Our wafer coaters need a filtering photoresist dispense pump: it draws resist from a bottle, filters it and meters one shot onto each wafer.
Operators change the filter at the coater, so the pump includes the filter's holder.

1. Volume: 1,500 a year. Factory cost aim: USD 2,400 each.
2. Shots of 0.5 to 9 mL at up to 2.5 mL/s, one a minute around the clock, repeating within 0.02 mL. A clogging filter must not change the shot.
3. Resist in PGMEA solvent, 1 to 100 cP, 18 to 30 °C, up to 150 kPa.
4. No metal and no rubbing parts in the liquid. Bubbles must be removable without opening the pump.
5. Filter capsule: three sockets in a row (vent, inlet, outlet), 8.3 mm bore, 19 mm apart, accepting 7 mm. Flange 70 x 3 mm, 15 mm behind the socket face; shell under 61 mm; 0.25 kg full.
6. Filter change by gloved hand, without tools, pulling at most 50 N.
7. Hangs on a vertical wall, liquid lines upward, on four M5 screws with 8.5 mm heads: upper pair 58 mm apart, lower pair 40 mm, 226 mm between pairs.
8. Bay: 300 mm high, 125 mm wide, 160 mm deep from the wall, without capsule and coater lines. Dry mass at most 6.5 kg.
9. Available: 24 V DC at 1 A, air at 300 kPa, regulated air to 138 kPa, vacuum at -70 kPa, all air lines 6 mm. Signals by 15-pin D-sub. The pump also switches two small valves in the coater.
10. Liquid lines are 1/4 inch PFA tube. Outlet and vent lines arrive flared with 7/16-20 UNF nuts; the bottle line arrives plain.
11. If current fails, no resist may flow. If air fails, the pump must stop and report it.
12. Wearing parts renewed at most once a year.

**Design reasoning**

Axes: z points out from the wall, y up the wall as the pump hangs, x across it. All sizes are in mm unless marked.

## What one shot a minute asks

I design for 172 kPa, 15% over the brief. A 9 mL shot at 2.5 mL/s lasts 3.6 s. If the filter stood in that stroke, its resistance would load the metering drive and change as it clogs. So one chamber feeds resist through the filter and a second only meters. With about 40 s for filtering, the flow is 9/40 = 0.23 mL/s, a tenth of the dispense rate.

| Choice | Taken | Rejected, and why |
|---|---|---|
| Chambers | one above the other in z | side by side in x, their rims alone need 59 + 68 = 127, over the bay's 125 |
| Metering drive | stepper and ball screw | air pressure: flow would vary a hundredfold from 1 to 100 cP |
| Feed drive | regulated air and vacuum | second motor: it adds a motor, a screw and a driver to the cost, while the coater already supplies air and vacuum |
| Piston seal | rolling diaphragm | sliding seal: it rubs in the resist |
| Frame | 2 mm folded sheet | 10 mm steel plate: about 1.4 kg more, which makes 6.9 kg |

## Metering without a rubbing seal

The piston is 40 across in a bore of 45. The diaphragm rolls between them, so the swept area is that of the mean diameter: π/4 × 42.5² = 1,419 mm². A stroke of 7.5 gives 10.6 mL: the 9 mL shot and 1.6 mL for purging. Metal stops lie 0.5 beyond each end.

The screw's lead is 1. At 200 steps a turn, one step moves 0.005 × 1,419 = 7 mm³, or 0.007 mL. A mean diameter of 60 would give 0.014 mL, most of the tolerance. The pressure load is 0.172 × 1,419 = 244 N; with the fold's resistance I estimate 270 N, against a drive rating of 560 N. At 2.5 mL/s the screw turns at 106 rev/min.

The diaphragm's wall is 0.2 thick. Piston and bore carry it except at the free half turn, where pressure causes 0.172 × 1.15/0.2 = 1 MPa. Rolling is the harder duty: bending alone strains the surface by 0.1/1.15 = 9%, and the wall also shrinks round its hoop as it passes from bore to piston.

The feed stage is a flat 0.2 film that turns over between two dishes, 55 across and 4.5 deep. They hold 10.8 mL together.

## A liquid head that creeps

The resist needs PTFE, which creeps; sealing needs stiffness. The head therefore alternates three steel plates with two PTFE blocks. Films keep the resist off the steel. The two blocks are joined by an outside tube loop, because a passage through the middle plate would need two hidden seals.

Eight M4 bolts hold the stack. At 630 N a bare bolt stretches only about 0.01, so a little creep would release it. Each bolt bears on disc springs compressed by 0.6: 0.1 of creep then costs about 105 N. Only the bottom plate is fastened to the frame, so the layers above can settle.

Passages are mostly 3 across. At 100 cP and 2.5 mL/s, the 92 mm from chamber to outlet tip costs about 12 kPa. The purge duct leaves the metering chamber at its highest point as the pump hangs; the filter has its own vent line.

## Five valves and what happens when supplies fail

Each valve is a 0.3 film over two holes in a block. Air at 300 kPa shuts it against 172 kPa; vacuum lifts it by 0.5. Separate valves would add ten tube joints.

Solenoids for these five are normally open to air, and the feed stage's is normally closed. Without current the films are pressed shut and the feed air is off. A check valve traps the valve air. Below 250 kPa a pressure switch cuts the feed air, disables the motor and drops the ready signal.

## Drawing the filter off its ports

A straight slide needs the full draw-off force at the hand. I hang the cradle on a pivot 64.5 from the port axis, with the grip 105 from it, so 50 N at the grip gives 81 N at the sockets. A swing of 7.5° moves them 8.4, clear of the 7 they accept. The price is that they leave on an arc.

A sliding latch holds the dock on a post. Pressure on three ports is 3 × 54 × 0.172 = 28 N, or 23 N at the post. Two springs resist lifting with about 6 N at full lift.

## Materials and processes at 1,500 a year

| Pieces | Material | Process and what it asks |
|---|---|---|
| Base, bulkhead, panels, covers, carrier, supply stand | 304 | laser and bend; inside radius equals thickness |
| Swing bracket, tie bar | 304 | laser, bend, weld; pivots reamed afterwards |
| Port plate, name plate | 304 | laser |
| Bottom, valve and top plates | 304 | mill; the air galleries of the upper two are drilled from an edge |
| Feed and dispense blocks | PTFE | mill, gun-drill |
| Feed and valve films | PTFE | cut from skived film |
| Rolling diaphragm, ports | PTFE | turn; bored jaws back the thin diaphragm wall |
| Fittings, flare nuts | PFA | mould, as 9,000 and 6,000 a year repay tools; drafted bores |
| Loop, inlet and purge tubes | PFA | flare, and bend where needed |
| Piston, cap, pillars, retainer post | 303 | turn |
| Latch guides | 304 | turn, rivet |
| Pivot bushes | phosphor bronze | turn |
| Latch springs | 304 wire | coil |
| Piston housing, air manifold | 6061-T6 | mill, anodise |
| Cradle, latch slide, tube guide | UHMW-PE | mill |
| Two circuit boards | FR4 | etch, place |

I buy the motor with its ball screw and nut, six solenoid valves, sensors, air fittings, the tee, O-rings, disc springs, guide rods and bushes, ball plunger, glands, plugs and fasteners.

## Order of assembly

1. Fit the driver board, manifold, supply stand and main board to the base.
2. Build the drive and bolt it under the bottom plate. Screw the diaphragm onto the piston cap while its rim can still turn.
3. Build the feed block, its two valve films and the valve plate upside down, so that the films lie in their recesses. Lay the dispense block on the bottom plate and three valve films in its recesses, turn the first stack over onto it, then add feed film and top plate.
4. Tighten crosswise to 0.45 N m, and again after a day.
5. Add fittings, loop, bulkhead and ports; set the head on the base, connect and leak-test.
6. Fit front cover, dock, remaining covers and the tee with its tubes.

## Check against the brief

| Need | Verdict |
|---|---|
| Cost | not costed; air feed, folded sheet and moulded fittings serve it, but quotes for 1,500 a year must be set against the USD 2,400 before release |
| 9 mL, 2.5 mL/s | met: 10.6 mL; 3.1 mL/s at 2.2 mm/s; the smallest shot, 0.5 mL, is 70 steps |
| Repeat within 0.02 mL, clogging included | to be tested; one step is 0.007 mL |
| Viscosity, temperature | to be tested with the filter at 100 cP and one shot a minute; besides the sensor's face, PGMEA touches only PTFE, PFA and FFKM, which resist it |
| 150 kPa | designed for 172 kPa; leak test to confirm |
| No metal or rubbing in liquid | met in the pieces I draw while the pump runs, but the ports' O-rings rub at each filter change; the bought pressure sensor's face must be confirmed metal-free |
| Bubble removal | provided by vent and purge; to be tested |
| Capsule fit | socket play 0.1, groove 70.4 x 3.5; to be tried, as the sockets tilt while leaving |
| 50 N, no tools | no tools needed; force to be tested |
| Wall screws | met by open slots and keyholes: pairs 40 and 58 apart, 9.5 holes for the 8.5 heads; the slots fit 225.5 or more between pairs, so 226 too |
| Bay | met as drawn: about 267 of 300 high with its tubes, 110 of 125 wide, 140 of 160 deep with latch lifted and dock open; the valve still to come in the bottle line needs a place, as only 33 of height is left |
| 6.5 kg | estimated 5.5 kg; to be weighed |
| 24 V, 1 A | motor 10 W and six solenoids 3 W, of 24 W; the total with boards and coater valves is to be measured |
| Air and liquid lines, signal plug | sizes and threads met: barbs for 6 mm tube, 7/16-20 UNF at outlet and vent, a 1/4 inch compression end for the bottle line, 15-pin D-sub; the coater's own flares are to be tried on the noses |
| Two coater valves | outputs and cable provided; to be tested with the valves |
| Current failure | the five valves shut while air lasts; once that has leaked away too, a pressurised bottle pushes resist past them, which misses the need until the bottle line has its valve. The outlet has none of its own and relies on the coater's; to be tested. Question to the buyer, to be answered before release: does a spring shut that valve when current fails? If not, the outlet needs one of its own that does |
| Air failure | stop and report provided for the 300 kPa air, once the trapped air falls to 250 kPa; regulated air and vacuum have no switch of their own, which misses the need: before release each must get one that stops the pump and drops the ready signal, with switching points and room still to be worked out; to be tested |
| Yearly renewal | to be tested over 525,600 shots |

Weak spots still open: the rolling wall flexes past PTFE's elastic limit, so its life is the main risk; if it falls short of a year, a thinner wall must be tried, as a wider gap between bore and piston would ease the bending but shrink the hoop more. The ball screw is not self-locking and needs holding current: without it, 172 kPa turns the screw with 244 × 0.001/(2π) = 0.039 N m, against 0.02 from the nut's preload and whatever the dead motor holds. That backs the piston away from the outlet, so it pushes no resist out, but it must find home again before the next shot. 
The third: once trapped valve air leaks away, the films only rest on their seats, so the bottle must not be left pressurised. That rule alone won't keep solvent from flooding out: before release the bottle line needs a valve, with no metal in the liquid, that a spring shuts before the films let go, so by the time the trapped air has fallen to 172 kPa. Which valve does that, what opens it and where it sits are still to be worked out.

design.py (build123d, millimetres) builds the pieces and their assembly, and ends with product, the parts list, where each made piece names the folder of its shop programs. Its other words: bodies: what moves as one, the first standing still; joins: how the copies of a body hold; joints: a tree, each at 0 in the pose drawn; after: joints that move first; holds_by: the pair that keeps a setting, or hand, or load; stops: copies that meet at the end of a range; couples: gears, screws, belts and cables; springs: their two ends; order: each copy with the way it comes from, and how far; show: about six seconds of the product at work; stands: false if it is held, hung or bolted down; mounted: what a wall, door or bench holds; along: threaded on before the wire is fixed; bends: pressed aside as the other moves; carries: the load of its use; yearly: how many are made in a year; spec: the ratings, loads, sizes and flows of such a product; drives: what moves each axis; tools: tool points with their payload; unit: two parts of one bought reducer or screw; harnesses: wires and cables with their ends, holds and runs, cut to length. Part 1 of 4:

FILE: design.py
"""Two-stage photoresist dispense pump with a swing-out filter dock.

y = 0 is the front face of the liquid head, x = 0 lies midway between the dock's cheeks.
"""
import math

from build123d import *


X, Y, Z = Vector(1, 0, 0), Vector(0, 1, 0), Vector(0, 0, 1)
PITCH = {2: 0.4, 2.5: 0.45, 3: 0.5, 4: 0.7, 5: 0.8, 6: 1, 8: 1, 10: 1, 11.11: 1.27, 12: 1.5, 16: 1.5, 30: 1, 32: 1}  # fine from M8 on; 11.11 is 7/16-20 UNF
CLEAR = {2: 2.2, 2.5: 2.9, 3: 3.4, 4: 4.3, 5: 5.3}
DEPTH = {2: 4, 2.5: 7.5, 3: 6, 4: 7.5, 5: 5.5}  # of blind threads
SINK_D, DEEP_SINK_D = 6.3, 6.7  # for M3: to ISO 15065, and deeper where a piece lies on the head
RELIEF = 1.6  # groove into which a thread runs out

# Liquid head: three steel plates and two PTFE blocks
HEAD_X, HEAD_W, HEAD_L = 2.5, 98, 101
LEFT, RIGHT = HEAD_X - HEAD_W / 2, HEAD_X + HEAD_W / 2
BOTTOM_T, BLOCK_T, VALVE_T, TOP_T = 13, 9.5, 12.5, 9.5
Z_BOTTOM = 68.5
Z_DISPENSE = Z_BOTTOM + BOTTOM_T
Z_VALVE = Z_DISPENSE + BLOCK_T
Z_FEED = Z_VALVE + VALVE_T
Z_TOP = Z_FEED + BLOCK_T
Z_HEAD = Z_TOP + TOP_T
STEP_LOW, STEP_MID, STEP_HIGH = (95.5, -2.5), (92.5, 3.5), (86, -4)  # y and rise of the 45 degree step in each seam
BOLTS = [(-38.5, 29), (-41.5, 67.5), (-13.5, 7.5), (22.5, 9.5), (45.5, 28.5), (45.5, 67), (-19, 93), (25, 92.5)]
# Each greased bolt is set by torque, not by the height of its head: its stack then presses 630 N, and follows the PTFE's creep
DISC_STACK, DISC_FREE, BOLT_TORQUE = (8, 4.2, 5), 5.6, 0.45
BOLT_SEAT_D, BOLT_HEAD, BOLT_L, BOLT_THREAD, WASHER_T = 8.5, 2.8, 45, 14, 0.5
BOLT_SEAT = BOLT_HEAD + WASHER_T + DISC_STACK[2]
DOWELS = [(HEAD_X + s * 40.5, y) for s in (-1, 1) for y in (10.5, 89)]
DOWEL_D, DOWEL_HOLE, DOWEL_IN = 3, 3.1, 5
LABEL_AT, LABEL, LABEL_PINS = (2, 31), (52, 11.5, 0.5), 44
RIVETS, RIVET_HOLE = [(LABEL_AT[0] + s * LABEL_PINS / 2, LABEL_AT[1]) for s in (-1, 1)], (1.6, 3.5)

# Chambers, valves and passages
AXIS, FEED_AXIS = (HEAD_X, 47.5), (HEAD_X, 41.5)  # of the dispense and the feed chamber
MEMBRANE, FEED_T, PASSAGE, SEAT_HOLE, GALLERY, AIR_HOLE = 0.3, 0.2, 3, 2.5, 2, 1.5
NIP, RIM_PLAY = 0.05, 0.2  # each diaphragm's rim is thicker than the room left for it in the recess that locates it, and is pressed into its block
LAND_D, LAND_H = 19.2, 0.5  # the valve films lie deep in the blocks' recesses, and raised lands of the valve plate reach in after them
RECESS, FEED_RECESS = LAND_H + MEMBRANE - NIP, FEED_T - NIP
FEED_D, FEED_DISH, FEED_RIM, DISH_EDGE = 55, 4.5, 68, 17  # 10.8 mL between the two dishes, each 1.5% longer than it is wide
DISH_R = (FEED_D**2 / 4 + FEED_DISH**2) / (2 * FEED_DISH)
DISH_END = math.sqrt(FEED_D**2 / 4 + 2 * FEED_DISH * DISH_EDGE)
DISH_TURN = (DISH_END * DISH_R / (DISH_R + DISH_EDGE), FEED_DISH * DISH_EDGE / (DISH_R + DISH_EDGE))
DRAIN_W, DRAIN_L, DRAIN_Z = 1.5, 24, 4.5  # slots in the lower dish, so that the film can't shut off the ducts
BORE, PISTON_D, STROKE, OVERRUN = 45, 40, 7.5, 0.5  # 10.6 mL a stroke; a metal stop lies just beyond each end
TRAVEL = STROKE + 2 * OVERRUN
ROOF_D, ROOF, CROWN_T = 45.5, 1.8, 1.5
FOLD_R, FOLD_T, PISTON_EDGE = 2, 0.2, 1.5  # the wall rolls from the bore onto the piston, which carry it; 172 kPa stresses the free half turn with 1 MPa
ROLL_RIM, RIM_T, ROLL_EDGE = 59, 1.5, 0.5
BEAD_W, BEAD_H, BEAD_PLAY, BEAD_LEAD = 1.5, 1, 0.1, 0.3  # the dispense block's groove for the bead on the rolling diaphragm
CROWN_Z = ROOF - 0.3 - TRAVEL
VALVE_RIM, VALVE_D, VALVE_FLAT, VALVE_AIR_HOLE, LIFT, SEAT_OFF = 19.5, 12.5, 2, 1.2, 0.5, 2.2  # lifted, the film opens as much as a duct
VALVE_TURN = ((VALVE_FLAT + VALVE_D) / 4, LIFT / 2)
DUCT, DUCT_START, SEAT_DEPTH, FEED_DUCT_Z = 2, 3, 3.5, 8.3  # slanted ducts lead from the chambers, past the beads, to the valves' inner holes
# O-rings behind the rims: their bore and their groove's; those that hang face down as the head is stacked are stretched on
CORD, FEED_RING, ROLL_RING, VALVE_RING = 1.5, (60, 61), (52, 52), (13, 13.4)
GLAND_W, GLAND_DEPTH = 2, 1.15
ROLL_BEAD = ROLL_RING[1] + GLAND_W - BEAD_W  # the ring presses on the bead
OUTLET_Y, OUTLET_SLANT, FEED_RISE = AXIS[1], 10.5, 1  # the feed block's passages rise, away from the valves' recesses
SENSOR_Y, SENSOR_NOSE, SENSOR_SOCKET = 86.5, 4.5, 6.8  # the outlet passage sweeps the pressure sensor's face

# Filter ports and retainer post
DOCK_X, PORT_Z, PORT_PITCH = -4, 88, 19
PORT_XS = [DOCK_X + k * PORT_PITCH for k in (-1, 0, 1)]  # filter vent, inlet, outlet
# The dispense block's header reaches through the bulkhead, so that the ports seal in front of latch and bridge, over the dock's pivot
HEADER_W, HEADER_Y0, HEADER_Y1, HEADER_H = 67, -11, 4.5, BLOCK_T + STEP_MID[1]
HEADER_R, HEADER_ROOT, HEADER_PLAY = 4, 0.5, 0.5
HEADER_NOTCH = HEADER_H - BLOCK_T + HEADER_PLAY
PORT_D, PORT_BORE, PORT_L, PORT_TAIL, PORT_FLANGE = 8.2, 3.5, 16, 7, (9.8, 1.5)
PORT_RING, PORT_GROOVE, RING_BACK = (5.5, 1.5), (5.8, 2), 2.2
PORT_RINGS = (PORT_L - RING_BACK, RING_BACK - PORT_TAIL)
PORT_SOCKET, PORT_LEAD, FLANGE_SEAT = (PORT_D + 0.1, PORT_TAIL + 1), 0.4, (PORT_FLANGE[0] + 0.2, PORT_FLANGE[1] + 0.1)
PORT_PLATE, PORT_SCREWS, PORT_HOLE, PORT_SINK = (69, 13.5, 1.5), 57.5, PORT_D + 0.3, 10
PORT_SCREW_XS = [DOCK_X + s * PORT_SCREWS / 2 for s in (-1, 1)]
INSERT_D, INSERT_L, INSERT_THREAD = 5, 8, 9.5  # the port plate is screwed down on steel inserts
POST_Z, POST_D, POST_NOTCH, POST_HEAD, POST_SHANK, POST_L = 102.5, 9, 4.5, 13.5, 21.5, 23.5

# Liquid fittings on the rear face
LOW_Z, HIGH_Z = 86.5, 106.5
VENT_X, FILTER_X, PURGE_X, OUTLET_X = LOW_XS = [-24 + k * PORT_PITCH for k in range(4)]
FEED_X, INLET_X = HIGH_XS = [-8, 14.5]
BOSS_D, LOW_BOSS, HIGH_BOSS = 15, 113.5, 107.5
SOCKET_L, SOCKET_CORE, SOCKET_THREAD, TAIL_L, TAIL_THREAD = 17, 12.5, 11, 16.8, 9.5  # as deep as the blocks' thick ends allow
SOCKET_LEAD, SEAL_LEAD = (10.5, 1), 0.6  # the counterbore keeps the first thread from pulling up, the cone leads the O-ring in
# Flare ends for 1/4 inch PFA tube, thread 7/16-20 UNF; the coater's outlet and vent lines bring their own nuts
FLARE_D, FLARE_THREAD, NOSE_D, NOSE_L = 11.11, 9.5, 6.3, 8.5
BODY_D, BODY_FLATS, LONG_BODY, SHORT_BODY = 12, 11, 7, 3
CORE_DRAFT, RELIEF_R = 0.01, 0.6  # the slope of bore, nose and tail; the rounds in the tail's relief
RING_LEAD = (0.2, 0.6)  # a cone of 18 degrees leads the O-ring onto the tail's spigot, to ISO 3601-2
LONG_TIP, SHORT_TIP = (shoulder + FLARE_THREAD + NOSE_L for shoulder in (LOW_BOSS + LONG_BODY, HIGH_BOSS + SHORT_BODY))
NUT_D, NUT_L, NUT_THREAD, NUT_BORE, NUT_RECESS, NUT_ROUND = 16.5, 21, 11, 6.5, (9, 1.5), 3
FLUTES, FLUTE_R, FLUTE_DEPTH = 12, 5, 0.25
NUT_GAP = 0.3  # finger tight; a quarter turn on, the nut has squeezed the flare's cone by a fifth and stops on the fitting's body
TUBE_D, TUBE_BORE, FLARE_L, FLARE_WALL, FLARE_APEX, FLARE_TIGHT = 6.35, 3.95, 1, 0.8, 3.4, 0.08
LOOP_Y, TEE_Y, TEE_TILT = 151, 174, 30
TEE_D, TEE_HEX, TEE_BODY, TEE_ARM, TEE_STOP = 10.5, (12, 3.5), 11.5, 20.5, 10
TEE_NUT, TEE_NUT_THREAD, FERRULE = (16, 12.5), 7.5, (8.8, 7.2, 3)
SWEEP_R, SWEEP_LEAN, SWEEP_REACH = 27, 20, (27, 37, 19)  # the purge tube's wide arc leans rearward; it reaches out from the tee, back, and from the fitting
TEE_RUN = X.rotate(Axis.Y, TEE_TILT)
TEE_WAYS = [-Y, -TEE_RUN, TEE_RUN]  # to the inlet, from the purge valve, from the bottle

# Valves: x, y, the side of the valve plate that they lie on, and y of their air elbow. Their seals lie outside the chambers, where steel backs the blocks
VALVES = {"barrier valve": (12.5, 17, -1, 21.5), "vent valve": (-30, 52, -1, 52), "purge valve": (10, 79.5, -1, 81),
          "isolation valve": (-12.5, 76, 1, 72), "inlet valve": (19, 76, 1, 63)}
SEAT_WAYS = dict(zip(VALVES, (-Y, Y, X, X, -X)))  # from each valve's inner hole to its outer one
AIR_Z, FEED_AIR, ELBOW_TAP = 98, (45, 120), {"depth": 4, "drilled": 5}
ELBOWS = [(y, AIR_Z) for *_, y in VALVES.values()] + [FEED_AIR]
ELBOW_OUT, ELBOW_NECK, HOSE_D, BARB_BORE = 3.5, 9, 3.2, 1.3
GUIDE_Y0, GUIDE_Y1, GUIDE_Z0, GUIDE_T, GUIDE_R, GUIDE_LEDGE = 15, 88, 51, 2, 5, (8, 4)
GUIDE_HOLES, GUIDE_HOLE_Z, GUIDE_BORE, GUIDE_SINK = [25 + 9 * k for k in range(7)], 59.5, 4.3, 6.5
GUIDE_SCREWS = [(LEFT + 4.2, y) for y in (18.5, 84.5)]

# Base, bulkhead and covers; every bend has an inside radius of one thickness
FRAME_T, BRACKET_T, COVER_T = 2, 1.5, 1
FOOT_Y, FOOT_HALF, TAIL_Y = -71, 38.5, 165
SLOT_PITCH, SLOT_W, SLOT_Y = 40, 5.8, -66.5
KEY_PITCH, KEY_D, KEY_Y, KEY_L = 58, 9.5, 154, 5
WALL_HALF, WALL_Y0, WALL_Y1, WALL_H = 41, -61, -5, 46
RAIL_Y0, RAIL_Y1, RAIL_H = 1, 144, 11.5
FLANGE_Y = -16.5
PORT_WINDOW, DRIVE_WINDOW = (69, 80, 98.3), (51, 53, 59.5)  # width, bottom, top
HEAD_SCREWS = [(s * 26.5, 73) for s in (-1, 1)]  # in the bottom plate only, so that the layers above are free to settle
WIRE_HOLE, WIRE_HOLE_D = (12, 22), 19
PANEL_Z0, PANEL_Z1, PANEL_STEP = 0.5, 76, 99
PANEL_SCREWS = FRONT_LOW, FRONT_HIGH, REAR_HIGH, REAR_LOW = [(-10, 6.5), (-10, 61), (92.5, 72), (123, 7.5)]
HOOD_Z, HOOD_Y, HOOD_SLOPE = 74, 147.5, 20.5  # the panels' flanges, on which the rear cover lies
LIP_W, LIP_SCREW, HOOD_TOP_SCREW, HOOD_REAR_SCREW = 11, 6.2, 106, 10
HOOD_XS = [LEFT - COVER_T + LIP_SCREW, RIGHT + COVER_T - LIP_SCREW]
BOX_HALF, BOX_Z0, BOX_Z1, BOX_SIDE, BOX_GAP, BOX_SCREW = WALL_HALF - FRAME_T - 0.2, 2.3, 45.5, 13, 0.2, (-54.5, 18)
TAB_W, TAB_H, TAB_SCREWS = 59, 8, [(HEAD_X + s * 24.5, 49.3) for s in (-1, 1)]

# Dock
PIVOT, SWING = (-24, 23.5), 7.5
CRADLE_HALF, CRADLE_Y0, CRADLE_Y1, CRADLE_Z0, CROWN = 42.5, -50, -20, 51.5, 6
U_R, U_FLOOR, GROOVE_W, GROOVE_Y0, GROOVE_Y1 = 30.5, 55, 70.4, -38.5, -35
FLANGE_D, GROOVE_FLARE, FLARE_ANGLE = 70, 1.5, 30  # the filter's flange rests on the groove's floor, in line with the ports
DETENT_Z, DETENT_L, DETENT_BALL, DETENT_OUT, DETENT_THREAD = PORT_Z + 5, 9, 2.5, 0.8, 12.5  # a ball plunger holds it there with 4 N
GROOVE_Y = (GROOVE_Y0 + GROOVE_Y1) / 2
GROOVE_R, ROOM_R, CROWN_ROUNDS = 10, 6, (1.5, 3)
CHEEK_X = CRADLE_HALF + BRACKET_T
CHEEK_Y0, CHEEK_Y1, CHEEK_Z0, CHEEK_Z1, BRIDGE_Z, BRIDGE_Y0, BRIDGE_Y1 = -49.5, -17, 16, 121.5, 122.5, -19, -4
TIE_T, TIE_H, TIE_Y, HEEL_W = 3, 12.5, -FRAME_T - 0.5, 54  # behind the latch's slot the bridge has a heel that lies on the tie bar
CRADLE_SCREWS = [(y, z) for y in (-44, -27.5) for z in (60, 113)]
BUSH_D, BUSH_BORE, BUSH_L = 6, 4.1, CHEEK_X - WALL_HALF + 0.1
LATCH_Y, LATCH_T, LATCH_LIFT, HANDLE_W, HANDLE_Z, TONGUE_W, TONGUE_Z = -10.5, 4, 3, 41, 135.5, 34, 96.5
BAR, BAR_Z0, BAR_Z1, GUIDE_PITCH, GUIDE_L = (66, 9.4), 107.5, 115, 51, 14
GRIP_Z, GRIP_H, GRIP_DEPTH, LATCH_BORE, LATCH_SEAT = HANDLE_Z - 7.25, 10.5, 0.8, 4.3, 5.5
# The slot guides the handle, and two fingers of the tie bar guide ribs behind the tongue, 23 lower: pulled at a corner, the latch can't cock
LATCH_PLAY, RIB_SPAN, RIB_W, RIB_Y, RIB_Z, FINGER_Z = 0.3, 26, 4.5, -3, 102, 98.5
GUIDE_D, GUIDE_TENON, GUIDE_HEAD, GUIDE_THREAD = 4, 3, 5, 2.5
SPRING_D, SPRING_WIRE, SPRING_L, SPRING_FREE, SPRING_COILS = 5, 0.4, 8.5, 12.5, 5
SPRING_Z = BRIDGE_Z - BRACKET_T - SPRING_L
LATCH_XS = [DOCK_X + s * GUIDE_PITCH / 2 for s in (-1, 1)]

# Dispense drive, drawn on its lower stop, where the diaphragm is fitted
SKIRT_D, SKIRT_L = 55, 9.5
CAP_D, CAP_L, CAP_NOSE, STUD_D, STUD_L = 32, 6.5, 1.5, 30, 5.5  # a steel cap shuts the piston, and backs the diaphragm's crown over its whole width
CAP_PINS, CAP_PIN = [(s * 11.5, 0) for s in (-1, 1)], (2.5, 3)
COLLAR_D, COLLAR_L, COLLAR_THREAD = 35, 6, 4.5
CUP = (COLLAR_D + 2 * ROLL_EDGE, CROWN_T - FOLD_T + CAP_L)
CUP_THREAD = CUP[1] + STUD_L + 1.5
NUT_SEAT, NUT_GRIP = 1.5, 5.5
Z_PISTON = Z_BOTTOM - TRAVEL - SKIRT_L
Z_NUT = Z_PISTON + NUT_SEAT  # the face of the ball nut's flange
PISTON_L = Z_DISPENSE + NIP + CROWN_Z - FOLD_T - Z_PISTON
Z_MOTOR, MOTOR_W, MOTOR_L, MOTOR_FLANGE, MOTOR_PILOT, MOTOR_HOLES = 44.5, 56.4, 41, 5, 38.1, 47.14  # NEMA 23
HOUSING_D, HOUSING_W, HOUSING_FLOOR, PILOT_SEAT, SPIGOT_L = 76, 62, Z_PISTON - Z_MOTOR, 2.5, 2
HOUSING_BORE, FLOOR_BORE, WEEP_D, WEEP_Z = SKIRT_D + 1, 30, 3, HOUSING_FLOOR + 2
SPIGOT_SEAT, SPIGOT_GROOVE = 60, (3, SPIGOT_L + 0.2)
SPIGOT_D, PILOT_BORE = SPIGOT_SEAT - 0.1, MOTOR_PILOT + 0.06  # the bore takes the NEMA 23 pilot
BALL_NUT_D, BALL_NUT_L, BALL_FLANGE = 16, 12, (29, 4)
SCREW_D, SCREW_L, LEAD = 8, Z_NUT + BALL_NUT_L + OVERRUN + STROKE - Z_MOTOR, 1
STUD_BORES = [(BALL_NUT_D + 1, 3.5), (SCREW_D + 1, CAP_L + STUD_L)]  # for the ball nut, and for the screw's tip
NUT_SCREWS = [(11.5 * math.cos(a), 11.5 * math.sin(a)) for a in map(math.radians, (90, 210, 330))]
RODS, ROD_D, ROD_L, ROD_BUSH = [(s * 23.2, 0) for s in (-1, 1)], 4, 22, (6, 8)
BUSH_TIGHT = 0.03  # the mandrel that presses a bush in also sizes its bore
MOTOR_SCREWS = [(sx * MOTOR_HOLES / 2, sy * MOTOR_HOLES / 2) for sx in (-1, 1) for sy in (-1, 1)]
HOME_D, HOME_L = 5, 18
HOME_Y, HOME_Z = AXIS[1] + SKIRT_D / 2 + 0.6, Z_PISTON + SKIRT_L + HOME_D / 2  # on the lower stop the skirt has left the sensor's face; home is counted from its switching point
PILLAR_D, PILLAR_L, PILLAR_STUD, PILLAR_FLATS = 8, Z_BOTTOM - FRAME_T, 6.5, (7, 8)
PILLARS = [(-24, 14), (-24, 88), (29, 14), (16, 88)]  # the last leaves room for the pressure sensor

# Air manifold: the solenoid valves stand on its rear face, coils down; the feed stage's valve stands apart, on the right
MANIFOLD_X0, MANIFOLD_X1, MANIFOLD_Y0, MANIFOLD_Y1, MANIFOLD_Z = -29, 41, 106, 121, 37
STATION_PITCH, AIR_PITCH, VACUUM_Z = 10, 5, 26
WORK_Z, PRESSURE_Z = VACUUM_Z + AIR_PITCH, VACUUM_Z - AIR_PITCH
*VALVE_XS, GAP_X, FEED_VALVE_X = [MANIFOLD_X0 + (k + 0.5) * STATION_PITCH for k in range(7)]
STATIONS = [*VALVE_XS, FEED_VALVE_X]
SOLENOID_HALF, SOLENOID_H, SOLENOID_SCREWS = STATION_PITCH / 2 - 0.1, 13, [(-2.5, -2.5), (2.5, 2.5)]
YOKE_Y0, YOKE_Y1, YOKE_T, COIL_H, COIL_LEADS = 9, 22, 1.2, 22, (10, 18)
# Galleries, each drilled from an end and shut by a ball: vacuum, valve air, feed air and the feed stage's line
LINES = [(MANIFOLD_X0, FEED_VALVE_X, VACUUM_Z), (MANIFOLD_X0, VALVE_XS[-1], PRESSURE_Z), (MANIFOLD_X1, GAP_X, PRESSURE_Z), (MANIFOLD_X1, GAP_X, WORK_Z)]
LINE_D, LINE_Y, LINE_PAST, BALL_IN = 2.4, MANIFOLD_Y1 - 7, 1, 1.5
# Elbows on the front face, by x, z and their turn to the left: six lines to the head, then valve air and feed air
FRONT_ELBOWS = [*[(x, WORK_Z, 45) for x in (*VALVE_XS, GAP_X)], (VALVE_XS[2], PRESSURE_Z, 90), (GAP_X, PRESSURE_Z, 110)]
SWITCH_X, SWITCH_L, SWITCH_THREAD = VALVE_XS[3], 20, 4  # a pressure switch on the valve air's gallery
VACUUM_X = VALVE_XS[2] + STATION_PITCH / 2  # the vacuum enters from above
MANIFOLD_SCREWS = [(x, LINE_Y) for x in (MANIFOLD_X0 + STATION_PITCH, MANIFOLD_X1 - STATION_PITCH)]
SUPPLY_X, SUPPLY_Y, SUPPLY_ZS, SUPPLY_THREAD, SUPPLY_HOLE = -32.5, 141, (48, 35, 22), 6, 8
STAND_X, STAND_Y0, STAND_Z0, STAND_Z1, STAND_W, STAND_FOOT = -42, 102, 15, 55, 16, 12.5
STAND_SCREWS = [(STAND_X + 7.5, y) for y in (108, 131)]

# Boards
BOARD_T, STANDOFF_L = 1.6, 6
CARRIER_X, CARRIER_Y0, CARRIER_Y1, CARRIER_FOOT, CARRIER_H = 34, 16, 78, 13, 66
MAIN_AT, MAIN, MAIN_HOLES = (55, 37), (90, 61), [(u, v) for u in (-33, 17) for v in (-25, 25)]
DRIVER_AT, DRIVER, DRIVER_HOLES = (0, -36), (60, 36), [(u, v) for u in (-26, 26) for v in (-14, 14)]
MAIN_SCREWS = [(MAIN_AT[0] + u, MAIN_AT[1] + v) for u, v in MAIN_HOLES]
DRIVER_SCREWS = [(DRIVER_AT[0] + u, DRIVER_AT[1] + v) for u, v in DRIVER_HOLES]
CARRIER_SCREWS = [(CARRIER_X + 8.2, y) for y in (CARRIER_Y0 + 10, CARRIER_Y1 - 10)]
BASE_SCREWS = PILLARS + MANIFOLD_SCREWS + STAND_SCREWS + CARRIER_SCREWS
CLINCH_D, PIVOT_CLINCH_D, TIGHT = 4.2, 5.4, 0.02

COVER_Y, GLAND_Z, GLAND_THREAD = HOOD_Y + COVER_T, 40, 8
EARTH, RING_T = (31, 30), 0.8  # the cable's screen earths the frame, against static in the solvent
HOST_X, HOST_GLAND, HOST_CABLE, HOST_PLUG = 9.5, 16, 8, (-45, 230, 7.5)
AUX_X, AUX_GLAND, AUX_CABLE, AUX_PLUG = -13, 12, 6, (-70, 186, 3)


# ---------------------------------------------------------------- features

def at(x, y, z, way=Z):
    """The place of a piece whose own z points along way."""
    return Plane((x, y, z), x_dir=Z.cross(way) * math.copysign(1, way.X) if way.X else X, z_dir=way).location


def across(y):
    """A sketch plane in x and z at y; it extrudes toward the dock."""
    return Plane.XZ.offset(-y)


def patch(u0, u1, v0, v1, r=0, mode=Mode.ADD):
    """A rectangle by its edges."""
    with Locations(((u0 + u1) / 2, (v0 + v1) / 2)):
        if r:
            RectangleRounded(abs(u1 - u0), abs(v1 - v0), r, mode=mode)
        else:
            Rectangle(abs(u1 - u0), abs(v1 - v0), mode=mode)


def outline(*corners):
    """A face through corners (u, v) or (u, v, radius)."""
    with BuildSketch(mode=Mode.PRIVATE) as face:
        Polygon(*[c[:2] for c in corners], align=None)
        for u, v, r in (c for c in corners if len(c) == 3):
            fillet(face.vertices().sort_by_distance((u, v))[0], r)
    return face.face() if face.face().normal_at().Z > 0 else -face.face()


def both_sides(corners):
    """The corners of a right-hand half, and their mirror image."""
    return [*corners, *[(-u, *rest) for u, *rest in corners[::-1]]]


def turned(*corners, place=Location(), mode=Mode.ADD):
    """A profile of (radius, z), revolved."""
    revolve(place * (Plane.XZ * outline(*corners)), Axis(place), mode=mode)


def rod(d, z0, z1, place=Location(), mode=Mode.ADD):
    with Locations(place * Pos(0, 0, (z0 + z1) / 2)):
        Cylinder(d / 2, abs(z1 - z0), mode=mode)


def slab(x0, x1, y0, y1, z0, z1, mode=Mode.ADD):
    with Locations(((x0 + x1) / 2, (y0 + y1) / 2, (z0 + z1) / 2)):
        Box(abs(x1 - x0), abs(y1 - y0), abs(z1 - z0), mode=mode)


def hexagon(flats, z0, z1):
    with BuildSketch(Plane.XY.offset(z0), mode=Mode.PRIVATE) as face:
        RegularPolygon(flats / 2, 6, major_radius=False)
        Circle(0.565 * flats, mode=Mode.INTERSECT)
    extrude(face.sketch, z1 - z0)


def drill(mouth, way, d, depth):
    """A drilled hole with its point."""
    turned((0, 0), (d / 2, 0), (d / 2, depth), (0, depth + 0.3 * d), place=at(*mouth, way), mode=Mode.SUBTRACT)


def tap(mouth, way, d, depth=None, drilled=None):
    """A blind tapped hole, as a rule drilled three pitches deeper."""
    depth = depth or DEPTH[d]
    drill(mouth, way, d - PITCH[d], drilled or depth + 3 * PITCH[d])
    rod(d, 0, depth, at(*mouth, way), Mode.SUBTRACT)


def ream(mouth, way, d, depth, drilled):
    """A blind reamed seat in a deeper drilled hole."""
    drill(mouth, way, round(d - 0.2, 1), drilled)
    rod(d, 0, depth, at(*mouth, way), Mode.SUBTRACT)


def stud(d, shoulder, tip):
    """The profile of a male thread: relief groove, crest and chamfer."""
    root, way = round(d / 2 - 0.7 * PITCH[d], 1), math.copysign(1, tip - shoulder)
    return [(root, shoulder), (root, shoulder + way * RELIEF), (d / 2, shoulder + way * RELIEF), (d / 2, tip - way * (d / 2 - root)), (root, tip)]


def sink(mouth, way, d=SINK_D):
    """A countersunk M3 hole through the frame's sheet."""
    r = CLEAR[3] / 2
    turned((0, 0), (d / 2, 0), (r, d / 2 - r), (r, FRAME_T), (0, FRAME_T), place=at(*mouth, way), mode=Mode.SUBTRACT)


def ring_groove(place, bore, width=GLAND_W, depth=GLAND_DEPTH):
    """A round groove; as a rule for the O-ring behind a diaphragm's rim, which it squeezes 23%."""
    r = bore / 2
    turned((r, 0), (r + width, 0), (r + width, depth), (r, depth), place=place, mode=Mode.SUBTRACT)


def dish(place):
    """The spherical half of the feed chamber, with a blend for the diaphragm to bend over."""
    with BuildSketch(Plane.XZ, mode=Mode.PRIVATE) as half:
        with BuildLine():
            Polyline((DISH_END, 0), (0, 0), (0, FEED_DISH))
            TangentArc((0, FEED_DISH), DISH_TURN, tangent=X)
            TangentArc((DISH_END, 0), DISH_TURN, tangent=-X)
        make_face()
    revolve(place * half.sketch, Axis(place), mode=Mode.SUBTRACT)


def valve_pocket(place):
    """The stop of a lifted valve diaphragm: a flat middle and two tangent arcs."""
    with BuildSketch(Plane.XZ, mode=Mode.PRIVATE) as half:
        with BuildLine():
            Polyline((VALVE_D / 2, 0), (0, 0), (0, LIFT), (VALVE_FLAT / 2, LIFT))
            TangentArc((VALVE_FLAT / 2, LIFT), VALVE_TURN, tangent=X)
            TangentArc((VALVE_D / 2, 0), VALVE_TURN, tangent=-X)
        make_face()
    revolve(place * half.sketch, Axis(place), mode=Mode.SUBTRACT)


def flange(start, end, out, up, t, height):
    """A square bend and its leg. start and end lie on the sharp outer corner; the sheet runs toward out, the leg toward up."""
    with BuildSketch(Plane(start, x_dir=out, z_dir=out.cross(up)), mode=Mode.PRIVATE) as section:
        with Locations((-2 * t, 2 * t)):
            Circle(2 * t)
            Circle(t, mode=Mode.SUBTRACT)
        patch(-2 * t, 0, 0, 2 * t, mode=Mode.INTERSECT)
        if height > 2 * t:
            patch(-t, 0, 2 * t, height)
    run = Vector(end) - Vector(start)
    extrude(section.sketch, run.length, dir=run.normalized())


def layer(t, under=None, over=None):
    """One layer of the head with the steps of its two seams; its underside is z = 0."""
    def seam(z, step):
        y, rise = step or (0, 0)
        return [(0, z), *([(y, z), (y + abs(rise), z + rise)] if step else []), (HEAD_L, z + rise)]
    extrude(Plane.YZ.offset(LEFT) * outline(*seam(0, under), *seam(t, over)[::-1]), HEAD_W)


def stack_holes(t):
    for points, d in ((BOLTS, CLEAR[4]), (DOWELS, DOWEL_HOLE)):
        for x, y in points:
            rod(d, -5, t + 5, Pos(x, y), Mode.SUBTRACT)


def header_plan(play=0):
    """The header from above; its back reaches into a notch of the valve plate."""
    x0, x1, back, r = DOCK_X - HEADER_W / 2 - play, DOCK_X + HEADER_W / 2 + play, HEADER_Y1 + play, HEADER_R + play
    return outline((x0, HEADER_Y0), (x1, HEADER_Y0), (x1, back, r), (x0, back, r))


def fitting_pad(xs, y, z):
    """A pad on a block's rear face with its M10 x 1 sockets; beyond the thread an O-ring seals in a plain bore."""
    bore, core = PORT_SOCKET[0] / 2, (10 - PITCH[10]) / 2
    with BuildSketch(across(y), mode=Mode.PRIVATE) as pad:
        with Locations(((xs[0] + xs[-1]) / 2, z)):
            SlotCenterToCenter(xs[-1] - xs[0], BOSS_D)
    extrude(pad.sketch, y - HEAD_L)
    for place in (at(x, y, z, -Y) for x in xs):
        turned((0, 0), (core, 0), (core, SOCKET_CORE), (bore, SOCKET_CORE + SEAL_LEAD), (bore, SOCKET_L), (0, SOCKET_L), place=place, mode=Mode.SUBTRACT)
        for d, depth in (SOCKET_LEAD, (10, SOCKET_THREAD)):
            rod(d, 0, depth, place, Mode.SUBTRACT)


def sealed_end(tip):
    """The profile of a plug for a socket of 8.3, upward from its tip: a lead-in and the O-ring's groove."""
    r, root, (low, high) = PORT_D / 2, PORT_GROOVE[0] / 2, (tip + RING_BACK + s * PORT_GROOVE[1] / 2 for s in (-1, 1))
    return [(r - 0.3, tip), (r, tip + 0.6), (r, low), (root, low), (root, high), (r, high)]


def seats(valve):
    """A valve's inner and outer hole."""
    middle, way = Vector(*VALVES[valve][:2]), SEAT_WAYS[valve]
    return middle - way * SEAT_OFF, middle + way * SEAT_OFF


def on_outlet(y):
    """A place on the outlet passage, which slants from the floor of its socket to the chamber."""
    return Vector(OUTLET_X - (LOW_BOSS - SOCKET_L - y) * math.tan(math.radians(OUTLET_SLANT)), y)


def passage(x, y, z, depth, goal):
    """Mouth, way, diameter and depth of a passage that is drilled through a socket, from the middle of its floor to a goal."""
    floor = Vector(x, y + math.copysign(depth, goal.Y - y))
    way = (goal - floor).normalized()
    return floor - way * depth + Z * z, way, PASSAGE, (goal - floor).length + depth


def dispense_passages():
    """From the ports to vent valve, loop and barrier valve; from the rear fittings to vent valve, purge valve and chamber."""
    z, vent = LOW_Z - Z_DISPENSE, seats("vent valve")
    front = zip(PORT_XS, (vent[0], Vector(FILTER_X, LOW_BOSS), seats("barrier valve")[1]))
    rear = ((VENT_X, vent[1]), (PURGE_X, seats("purge valve")[1]), (OUTLET_X, on_outlet(OUTLET_Y)))
    return [*[passage(x, HEADER_Y0, z, PORT_SOCKET[1], goal) for x, goal in front], *[passage(x, LOW_BOSS, z, SOCKET_L, goal) for x, goal in rear]]


def feed_passages():
    return [passage(x, HIGH_BOSS, HIGH_Z - Z_FEED, SOCKET_L, seats(valve)[1] + Z * FEED_RISE) for x, valve in zip(HIGH_XS, ("isolation valve", "inlet valve"))]


def duct(entry, valve, z):
    """Mouth, way, diameter and depth of a duct that is drilled from a place in a chamber to the foot of a valve's inner hole."""
    run = seats(valve)[0] + Z * z - entry
    return entry - run.normalized() * DUCT_START, run.normalized(), DUCT, run.length + DUCT_START


def toward(valve, axis, r):
    """The place at r from a chamber's axis that is nearest to a valve's inner hole."""
    return Vector(axis) + (seats(valve)[0] - Vector(axis)).normalized() * r


def dispense_ducts():
    """As the pump hangs, the chamber fills at its foot and is purged at its very top."""
    entries = {"barrier valve": toward("barrier valve", AXIS, ROOF_D / 2), "purge valve": Vector(AXIS) + Y * ROOF_D / 2}
    return [duct(entry + Z * ROOF, valve, BLOCK_T - SEAT_DEPTH) for valve, entry in entries.items()]


def drain_ends():
    return {valve: toward(valve, FEED_AXIS, DRAIN_L) for valve in ("isolation valve", "inlet valve")}


def feed_ducts():
    return [duct(entry + Z * FEED_DUCT_Z, valve, SEAT_DEPTH) for valve, entry in drain_ends().items()]


def air_gallery(x, y, _, air_y):
    """Mouth, way, diameter and depth of a valve's gallery, which is drilled through the middle of its elbow's tapped hole."""
    inside = ELBOW_TAP["drilled"] / 2
    middle = Vector(LEFT + inside, air_y)
    run = Vector(x, y) - middle
    return middle - run.normalized() * (inside + 0.5) + Z * (AIR_Z - Z_VALVE), run.normalized(), AIR_HOLE, run.length + inside + 0.5 + LINE_PAST


def valve_recesses(side, z0, z1):
    for x, y, *_ in (valve for valve in VALVES.values() if valve[2] == side):
        rod(VALVE_RIM + RIM_PLAY, z0, z1, Pos(x, y), Mode.SUBTRACT)


def nose(tip, length=NOSE_L, tight=0):
    """The side and the 45 degree cone of the nose that a flared 1/4 inch PFA tube is pushed over, up to its tip."""
    r, bore = (NOSE_D - tight) / 2, TUBE_BORE / 2
    return [(r + CORE_DRAFT * (length + bore - r), tip - length), (r, tip + bore - r), (bore, tip)]


def flare(place):
    """A tube's flared end, which lies tight over a nose; place is where the plain tube begins."""
    r, outer, length = TUBE_D / 2, (NOSE_D - FLARE_TIGHT) / 2 + FLARE_WALL, NOSE_L - 1
    turned((TUBE_BORE / 2, FLARE_L), *nose(0, length, FLARE_TIGHT)[::-1], (outer, -length), (outer, FLARE_APEX - outer), (r, FLARE_APEX - r), (r, FLARE_L),
           place=place * Pos(0, 0, -FLARE_L))


# ---------------------------------------------------------------- frame and covers

def make_base():
    t = FRAME_T
    neck, left, right = WALL_HALF - 2 * t, LEFT + 2 * t, RIGHT - 2 * t
    with BuildPart() as base:
        with BuildSketch():
            patch(-FOOT_HALF, FOOT_HALF, FOOT_Y, WALL_Y0 - t, 1)
            patch(-neck, neck, SLOT_Y, RAIL_Y0)
            patch(left, right, RAIL_Y0, KEY_Y)
            patch(LEFT + t, RIGHT - t, RAIL_Y1 + t, TAIL_Y, 1.5)
            for s in (-1, 1):
                x = HEAD_X + s * SLOT_PITCH / 2
                with Locations((x, FOOT_Y)):
                    SlotCenterToCenter(2 * (SLOT_Y - FOOT_Y), SLOT_W, rotation=90, mode=Mode.SUBTRACT)
                fillet(vertices().sort_by_distance((x, FOOT_Y))[:2], 1.5)
                with Locations((HEAD_X + s * KEY_PITCH / 2, KEY_Y)):  # keyholes for M5
                    Circle(KEY_D / 2, mode=Mode.SUBTRACT)
                    with Locations((0, KEY_L / 2)):
                        SlotCenterToCenter(KEY_L, SLOT_W, rotation=90, mode=Mode.SUBTRACT)
            with Locations(*DRIVER_SCREWS):
                Circle(CLINCH_D / 2, mode=Mode.SUBTRACT)
        extrude(amount=t)
        for s, side in ((-1, LEFT), (1, RIGHT)):
            wall = s * WALL_HALF
            flange((wall, WALL_Y0, 0), (wall, WALL_Y1, 0), X * s, Z, t, WALL_H)
            flange((side, RAIL_Y0, 0), (side, RAIL_Y1, 0), X * s, Z, t, RAIL_H)
            sink((wall, *BOX_SCREW), X * -s)
            rod(PIVOT_CLINCH_D, 0, t, at(wall, *PIVOT, X * -s), Mode.SUBTRACT)
            rod(3, 0, t, at(side, *REAR_LOW, X * -s), Mode.SUBTRACT)
        fillet([e for e in base.edges().filter_by(Axis.X) if round(e.center().Z, 3) in (WALL_H, RAIL_H)], 1.5)
        for x, y in BASE_SCREWS:
            sink((x, y, 0), Z)
    return base.part


def make_bulkhead():
    t, z0 = FRAME_T, FRAME_T + 0.2
    with BuildPart() as bulkhead:
        with BuildSketch(across(0)):
            width, low, high = PORT_WINDOW
            patch(LEFT + 2 * t, RIGHT - 2 * t, z0, Z_HEAD)
            x0, x1 = DOCK_X - width / 2, DOCK_X + width / 2
            add(outline((x0, low, 2), (x1, low, 2), (x1, high, 5), (x0, high, 5)), mode=Mode.SUBTRACT)
            width, low, high = DRIVE_WINDOW
            patch(-width / 2, width / 2, low, high, 3, Mode.SUBTRACT)
            with Locations(*TAB_SCREWS):
                Circle(3 / 2, mode=Mode.SUBTRACT)
            with Locations(WIRE_HOLE):
                Circle(WIRE_HOLE_D / 2, mode=Mode.SUBTRACT)
        extrude(amount=t)
        for s, side in ((-1, LEFT), (1, RIGHT)):
            flange((side, 0, z0), (side, 0, Z_HEAD), X * s, -Y, t, -FLANGE_Y)
            for hole in (FRONT_LOW, FRONT_HIGH):
                rod(3, 0, t, at(side, *hole, X * -s), Mode.SUBTRACT)
        for x, z in HEAD_SCREWS:
            sink((x, -t, z), Y)
        sink((DOCK_X, 0, POST_Z), -Y, DEEP_SINK_D)
    return bulkhead.part


def side_panel():
    """The left-hand blank: outer face on x = 0, three lips folded inward under the rear cover."""
    t, bend = COVER_T, 2 * COVER_T
    top, rear = Vector(0, HOOD_Y - HOOD_SLOPE, HOOD_Z), Vector(0, HOOD_Y, HOOD_Z - HOOD_SLOPE)
    down, mitre = (rear - top).normalized(), bend * math.tan(math.pi / 8)
    gap = mitre + t / 2
    with BuildPart() as panel:
        with BuildSketch(Plane.YZ):
            add(outline((FLANGE_Y, PANEL_Z0, 1), (HOOD_Y - bend, PANEL_Z0, 1), (HOOD_Y - bend, rear.Z - mitre), (top.Y - mitre, HOOD_Z - bend),
                        (PANEL_STEP, HOOD_Z - bend, 0.5), (PANEL_STEP, PANEL_Z1, 0.5), (FLANGE_Y, PANEL_Z1, 1)))
            with Locations(*PANEL_SCREWS):
                Circle(CLEAR[3] / 2, mode=Mode.SUBTRACT)
        extrude(amount=t)
        flange((0, HEAD_L + 0.3, HOOD_Z), top - Y * gap, Z, X, t, LIP_W)
        flange(top + down * gap, rear - down * gap, (Y + Z).normalized(), X, t, LIP_W)
        flange(rear - Z * gap, (0, HOOD_Y, 4.5), Y, X, t, LIP_W)
        rod(CLINCH_D, -t, 0, at(LIP_SCREW, HOOD_TOP_SCREW, HOOD_Z), Mode.SUBTRACT)
        rod(CLINCH_D, -t, 0, at(LIP_SCREW, HOOD_Y, HOOD_REAR_SCREW, Y), Mode.SUBTRACT)
    return panel.part


def make_left_panel():
    blank = side_panel()
    with BuildPart() as panel:
        add(blank)
        with BuildSketch(Plane.YZ):
            patch(GUIDE_Y0 - 0.3, GUIDE_Y1 + 0.3, GUIDE_Z0 - 0.3, Z_HEAD, GUIDE_R + 0.3)
        extrude(amount=COVER_T, mode=Mode.SUBTRACT)
    return panel.part


def make_right_panel():
    blank = side_panel()
    with BuildPart() as panel:
        mirror(blank, Plane.YZ)
    return panel.part


def make_rear_cover():
    t = COVER_T
    mitre, y0, z0 = t * math.tan(math.pi / 8), HEAD_L + 0.3, FRAME_T + 0.3
    section = outline((y0, HOOD_Z), (HOOD_Y - HOOD_SLOPE, HOOD_Z, t), (HOOD_Y, HOOD_Z - HOOD_SLOPE, t), (HOOD_Y, z0), (HOOD_Y + t, z0),
                      (HOOD_Y + t, HOOD_Z - HOOD_SLOPE + mitre, 2 * t), (HOOD_Y - HOOD_SLOPE + mitre, HOOD_Z + t, 2 * t), (y0, HOOD_Z + t))
    with BuildPart() as cover:
        extrude(Plane.YZ.offset(LEFT) * section, HEAD_W)
        with BuildSketch(across(HOOD_Y + t)):
            with Locations(*[(x, HOOD_REAR_SCREW) for x in HOOD_XS]):
                Circle(CLEAR[3] / 2)
            with Locations(*[(SUPPLY_X, z) for z in SUPPLY_ZS]):
                Circle(SUPPLY_HOLE / 2)
            for x, gland in ((HOST_X, HOST_GLAND), (AUX_X, AUX_GLAND)):
                with Locations((x, GLAND_Z)):
                    Circle(gland / 2 + 0.1)
            with Locations(EARTH):  # for a self-clinching stud
                Circle(3 / 2)
        extrude(amount=t, mode=Mode.SUBTRACT)
        for x in HOOD_XS:
            rod(CLEAR[3], 0, t, at(x, HOOD_TOP_SCREW, HOOD_Z), Mode.SUBTRACT)
    return cover.part


def make_front_cover():
    t, bend = COVER_T, 2 * COVER_T
    flat, tab_y, tab0, tab1 = BOX_HALF - bend, -FRAME_T, HEAD_X - TAB_W / 2, HEAD_X + TAB_W / 2
    low, high = BOX_Z0 + bend, BOX_Z1 - bend
    face = [(flat - bend, BOX_Z0), (flat, low), (flat, high - BOX_GAP), (flat - BOX_GAP, high)]
    lid = [(flat - BOX_GAP, WALL_Y0 + bend), (BOX_HALF - 0.5, WALL_Y0 + BOX_SIDE), (BOX_HALF - 0.5, tab_y - 0.5, 1)]
    with BuildPart() as cover:
        extrude(across(WALL_Y0 + t) * outline(*both_sides(face)), t)
        flange((BOX_GAP - flat, WALL_Y0, BOX_Z1), (flat - BOX_GAP, WALL_Y0, BOX_Z1), Z, Y, t, bend)
        with BuildSketch(Plane.XY.offset(BOX_Z1 - t)):
            add(outline(*both_sides(lid)))
            patch(tab0 - 1.5, tab1 + 1.5, tab_y - bend - t, 0, 0.5, Mode.SUBTRACT)
            patch(tab0, tab1, tab_y - bend - t, tab_y - bend)
        extrude(amount=t)
        flange((tab0, tab_y, BOX_Z1 - t), (tab1, tab_y, BOX_Z1 - t), Y, Z, t, TAB_H + t)
        for x, z in TAB_SCREWS:
            rod(CLEAR[3], 0, t, at(x, tab_y, z, -Y), Mode.SUBTRACT)
        for s in (-1, 1):
            flange((s * BOX_HALF, WALL_Y0, low), (s * BOX_HALF, WALL_Y0, high), X * s, Y, t, BOX_SIDE)
            rod(CLINCH_D, -t, 0, at(s * BOX_HALF, *BOX_SCREW, X * s), Mode.SUBTRACT)
    return cover.part


def make_board_carrier():
    t, y0, y1 = BRACKET_T, CARRIER_Y0, CARRIER_Y1
    with BuildPart() as carrier:
        with BuildSketch():
            patch(2 * t, CARRIER_FOOT, y0, y1)
            with Locations(*[(x - CARRIER_X, y) for x, y in CARRIER_SCREWS]):
                Circle(CLINCH_D / 2, mode=Mode.SUBTRACT)
        extrude(amount=t)
        flange((0, y0, 0), (0, y1, 0), -X, Z, t, CARRIER_H)
        for y, z in MAIN_SCREWS:
            rod(CLINCH_D, 0, t, at(0, y, z - FRAME_T, X), Mode.SUBTRACT)
    return carrier.part


def make_pillar():
    r, h, (flats, flats_l) = PILLAR_D / 2, PILLAR_L, PILLAR_FLATS
    with BuildPart() as pillar:
        turned((0, 0), (r - 0.3, 0), (r, 0.3), (r, h - 0.3), (r - 0.3, h), *stud(4, h, h + PILLAR_STUD), (0, h + PILLAR_STUD))
        for s in (-1, 1):
            slab(s * flats / 2, s * PILLAR_D, -r, r, 0, flats_l, Mode.SUBTRACT)  # spanner flats
        tap((0, 0, 0), Z, 3)
    return pillar.part


def make_tube_guide():
    """Its origin lies on the bottom plate's lower left edge."""
    width, height = GUIDE_LEDGE
    low, high = GUIDE_Z0 - Z_BOTTOM, PANEL_Z1 - Z_BOTTOM
    with BuildPart() as guide:
        extrude(Plane.YZ * outline((GUIDE_Y0, low, GUIDE_R), (GUIDE_Y1, low, GUIDE_R), (GUIDE_Y1, high), (GUIDE_Y0, high)), -GUIDE_T)
        with Locations(*[at(0, y, GUIDE_HOLE_Z - Z_BOTTOM, X) for y in GUIDE_HOLES]):
            CounterSinkHole(GUIDE_BORE / 2, GUIDE_SINK / 2, GUIDE_T, 90)
        slab(0, width, GUIDE_Y0, GUIDE_Y1, -height, 0)
        for x, y in GUIDE_SCREWS:
            rod(CLEAR[3], -height, 0, Pos(x - LEFT, y), Mode.SUBTRACT)
    return guide.part

# ---------------------------------------------------------------- filter dock

def make_swing_bracket():
    t, bend = BRACKET_T, 2 * BRACKET_T
    under, relief, arm, heel = BRIDGE_Z - bend, CHEEK_Y1 - t, 100, HEEL_W / 2
    with BuildPart() as bracket:
        with BuildSketch(Plane.XY.offset(BRIDGE_Z - t)):
            patch(bend - CHEEK_X, CHEEK_X - bend, BRIDGE_Y0, BRIDGE_Y1)  # sockets that take 7 of the ports pass its front edge
            fillet(vertices().group_by(Axis.Y)[0], t)
            with Locations((DOCK_X, 0)):
                add(outline(*both_sides([(heel + bend, BRIDGE_Y1), (heel, TIE_Y, bend)])))
            with Locations((DOCK_X, LATCH_Y)):
                Rectangle(HANDLE_W + LATCH_PLAY, LATCH_T + 0.4, mode=Mode.SUBTRACT)
                with GridLocations(HANDLE_W, LATCH_T, 2, 2):  # reliefs for the handle's corners
                    Circle(t / 2, mode=Mode.SUBTRACT)
        extrude(amount=t)
        with Locations(*[(x, LATCH_Y, BRIDGE_Z) for x in LATCH_XS]):
            CounterSinkHole(GUIDE_TENON / 2, GUIDE_HEAD / 2, t, 90)
        for s in (-1, 1):  # the bends end where the cheeks begin, so that these pass beside the brake's punch
            flange((s * CHEEK_X, CHEEK_Y1, BRIDGE_Z), (s * CHEEK_X, BRIDGE_Y1, BRIDGE_Z), X * s, -Z, t, bend)
        with BuildSketch(Plane.YZ.offset(-CHEEK_X), Plane.YZ.offset(CRADLE_HALF)):
            add(outline((CHEEK_Y0, CHEEK_Z0, 3), (CHEEK_Y1, CHEEK_Z0, 3), (CHEEK_Y1, arm, 3), (BRIDGE_Y1, arm, 3), (BRIDGE_Y1, under), (CHEEK_Y1, under),
                        (CHEEK_Y1, under - t, 0.5), (relief, under - t, 0.5), (relief, CHEEK_Z1), (CHEEK_Y0, CHEEK_Z1, 3)))
            with Locations(*[(y, z + 0.5) for y, z in CRADLE_SCREWS]):  # slots, to line the cradle up with the ports
                SlotCenterToCenter(2.5, CLEAR[4], rotation=90, mode=Mode.SUBTRACT)
            with Locations(PIVOT):
                Circle(BUSH_D / 2, mode=Mode.SUBTRACT)
        extrude(amount=t)
    return bracket.part


def make_tie_bar():
    """Welded between the cheeks under the bridge: it keeps them from twisting, guides the latch, and meets the bulkhead when the dock is pushed shut."""
    inner, outer, tip = (RIB_SPAN + LATCH_PLAY) / 2, TONGUE_W / 2, FINGER_Z - BRIDGE_Z + BRACKET_T
    fingers = [(DOCK_X + u, *rest) for u, *rest in both_sides([(outer, -TIE_H, 0.5), (outer, tip, 1), (inner, tip, 1), (inner, -TIE_H, 0.5)])]
    *right, left_low, left_high = both_sides([(CRADLE_HALF, 0, BRACKET_T + 0.5), (CRADLE_HALF, -TIE_H, 0.5)])
    with BuildPart() as bar:
        extrude(outline(*right, *fingers, left_low, left_high), TIE_T)
    return bar.part


def make_cradle():
    """Its origin lies on the filter's axis, in the head's front face."""
    left, right, low, high, floor = -CRADLE_HALF - DOCK_X, CRADLE_HALF - DOCK_X, CRADLE_Z0 - PORT_Z, CHEEK_Z1 - PORT_Z, U_FLOOR - PORT_Z
    with BuildPart() as cradle:
        with BuildSketch(Plane.YZ.offset(left)):
            with BuildLine():
                Polyline((CRADLE_Y0, high), (CRADLE_Y0, low), (CRADLE_Y1, low), (CRADLE_Y1, high))
                ThreePointArc((CRADLE_Y1, high), ((CRADLE_Y0 + CRADLE_Y1) / 2, high + CROWN), (CRADLE_Y0, high))
            make_face()
        extrude(amount=2 * CRADLE_HALF)
        for end, r in zip((0, -1), CROWN_ROUNDS):
            fillet(cradle.edges().filter_by(GeomType.CIRCLE).sort_by(Axis.X)[end], r)
        with BuildSketch(across(GROOVE_Y0)):  # round seat for the filter's shell
            Circle(U_R)
            patch(-U_R, U_R, 0, 2 * high)
        extrude(amount=GROOVE_Y0 - CRADLE_Y0, mode=Mode.SUBTRACT)
        with BuildSketch(across(GROOVE_Y1)):  # groove for the filter's flange, 70 x 3
            patch(-GROOVE_W / 2, GROOVE_W / 2, -FLANGE_D / 2, 2 * high, GROOVE_R)
        extrude(amount=GROOVE_Y1 - GROOVE_Y0, mode=Mode.SUBTRACT)
        with BuildSketch(Plane((0, GROOVE_Y, high + CROWN))):  # its flared mouth
            SlotOverall(GROOVE_W + 2 * GROOVE_FLARE, GROOVE_Y1 - GROOVE_Y0 + 2 * GROOVE_FLARE)
        extrude(amount=-2 * GROOVE_FLARE, taper=FLARE_ANGLE, mode=Mode.SUBTRACT)
        with BuildSketch(across(CRADLE_Y1)):  # room for the filter's head
            patch(-U_R, U_R, floor, 2 * high, ROOM_R)
        extrude(amount=CRADLE_Y1 - GROOVE_Y1, mode=Mode.SUBTRACT)
        tap((right, GROOVE_Y, DETENT_Z - PORT_Z), -X, 4, DETENT_THREAD)
        for y, z in CRADLE_SCREWS:
            tap((right, y, z - PORT_Z), -X, 4)
            if z < PORT_Z and y < GROOVE_Y0:
                tap((left, y, z - PORT_Z), X, 4)
            else:
                rod(4, 0, ROOM_R - U_R - left, at(left, y, z - PORT_Z, X), Mode.SUBTRACT)  # tapped through the thin wall
    return cradle.part


def make_latch_slide():
    """Its origin lies on the post's axis, in the middle of the tongue."""
    bar0, bar1, tip, top = BAR_Z0 - POST_Z, BAR_Z1 - POST_Z, TONGUE_Z - POST_Z, HANDLE_Z - POST_Z
    stop, half, r = BRIDGE_Z - BRACKET_T - LATCH_LIFT - POST_Z, HANDLE_W / 2, POST_D / 2 + 0.5
    eye, flank = POST_NOTCH / 2 + 0.1 - r, math.radians(25)  # fully lifted, it clears the post's shank and still meets its head
    side = [(BAR[0] / 2, bar0), (BAR[0] / 2, bar1), (half, bar1, 1.5), (half, stop), (half - 3, stop), (half - 3, bar1, 1.5)]
    tangent = (r * math.cos(flank), eye + r * math.sin(flank))
    mouth = tangent[0] + (tangent[1] - tip) * math.tan(flank)
    with BuildPart() as latch:
        extrude(Plane.XZ * outline(*both_sides(side)), BAR[1] / 2, both=True)
        with BuildSketch(Plane.XZ):
            patch(-half, half, bar0, top, 0.5)
            patch(-TONGUE_W / 2, TONGUE_W / 2, tip, bar1, 0.8)
            with Locations((0, eye)):
                Circle(r, mode=Mode.SUBTRACT)
            add(outline((-mouth, tip), (mouth, tip), tangent, (-tangent[0], tangent[1])), mode=Mode.SUBTRACT)
        extrude(amount=LATCH_T / 2, both=True)
        for s in (-1, 1):
            slab(s * RIB_SPAN / 2, s * (RIB_SPAN / 2 - RIB_W), 0, RIB_Y - LATCH_Y, tip, RIB_Z - POST_Z)
        with BuildSketch(across(GRIP_DEPTH - LATCH_T / 2)):  # finger recess with three ribs
            with Locations((0, GRIP_Z - POST_Z)):
                Rectangle(HANDLE_W, GRIP_H)
                with GridLocations(0, 2.8, 1, 3):
                    SlotOverall(34, 1.2, mode=Mode.SUBTRACT)
        extrude(amount=GRIP_DEPTH, mode=Mode.SUBTRACT)
        for x in LATCH_XS:
            place = Pos(x - DOCK_X, 0, -POST_Z)
            rod(LATCH_BORE, BAR_Z0, BAR_Z1, place, Mode.SUBTRACT)
            rod(LATCH_SEAT, BAR_Z0, BRIDGE_Z - GUIDE_L, place, Mode.SUBTRACT)
            rod(LATCH_SEAT, SPRING_Z, BAR_Z1, place, Mode.SUBTRACT)
    return latch.part


def guide_post(*tenon):
    """The latch slides on it; z = 0 is the bridge's top, and the post hangs down along z."""
    r = GUIDE_D / 2
    with BuildPart() as post:
        turned(*tenon, (r, BRACKET_T), (r, GUIDE_L), (0, GUIDE_L))
        tap((0, 0, GUIDE_L), -Z, GUIDE_THREAD)
    return post.part


def make_latch_guide():
    """Its tenon is riveted flush in the bridge."""
    r, head = GUIDE_TENON / 2, GUIDE_HEAD / 2
    return guide_post((0, 0), (head, 0), (r, head - r), (r, BRACKET_T))


def make_latch_spring():
    return make_tube(SPRING_D, SPRING_D - 2 * SPRING_WIRE, SPRING_L)
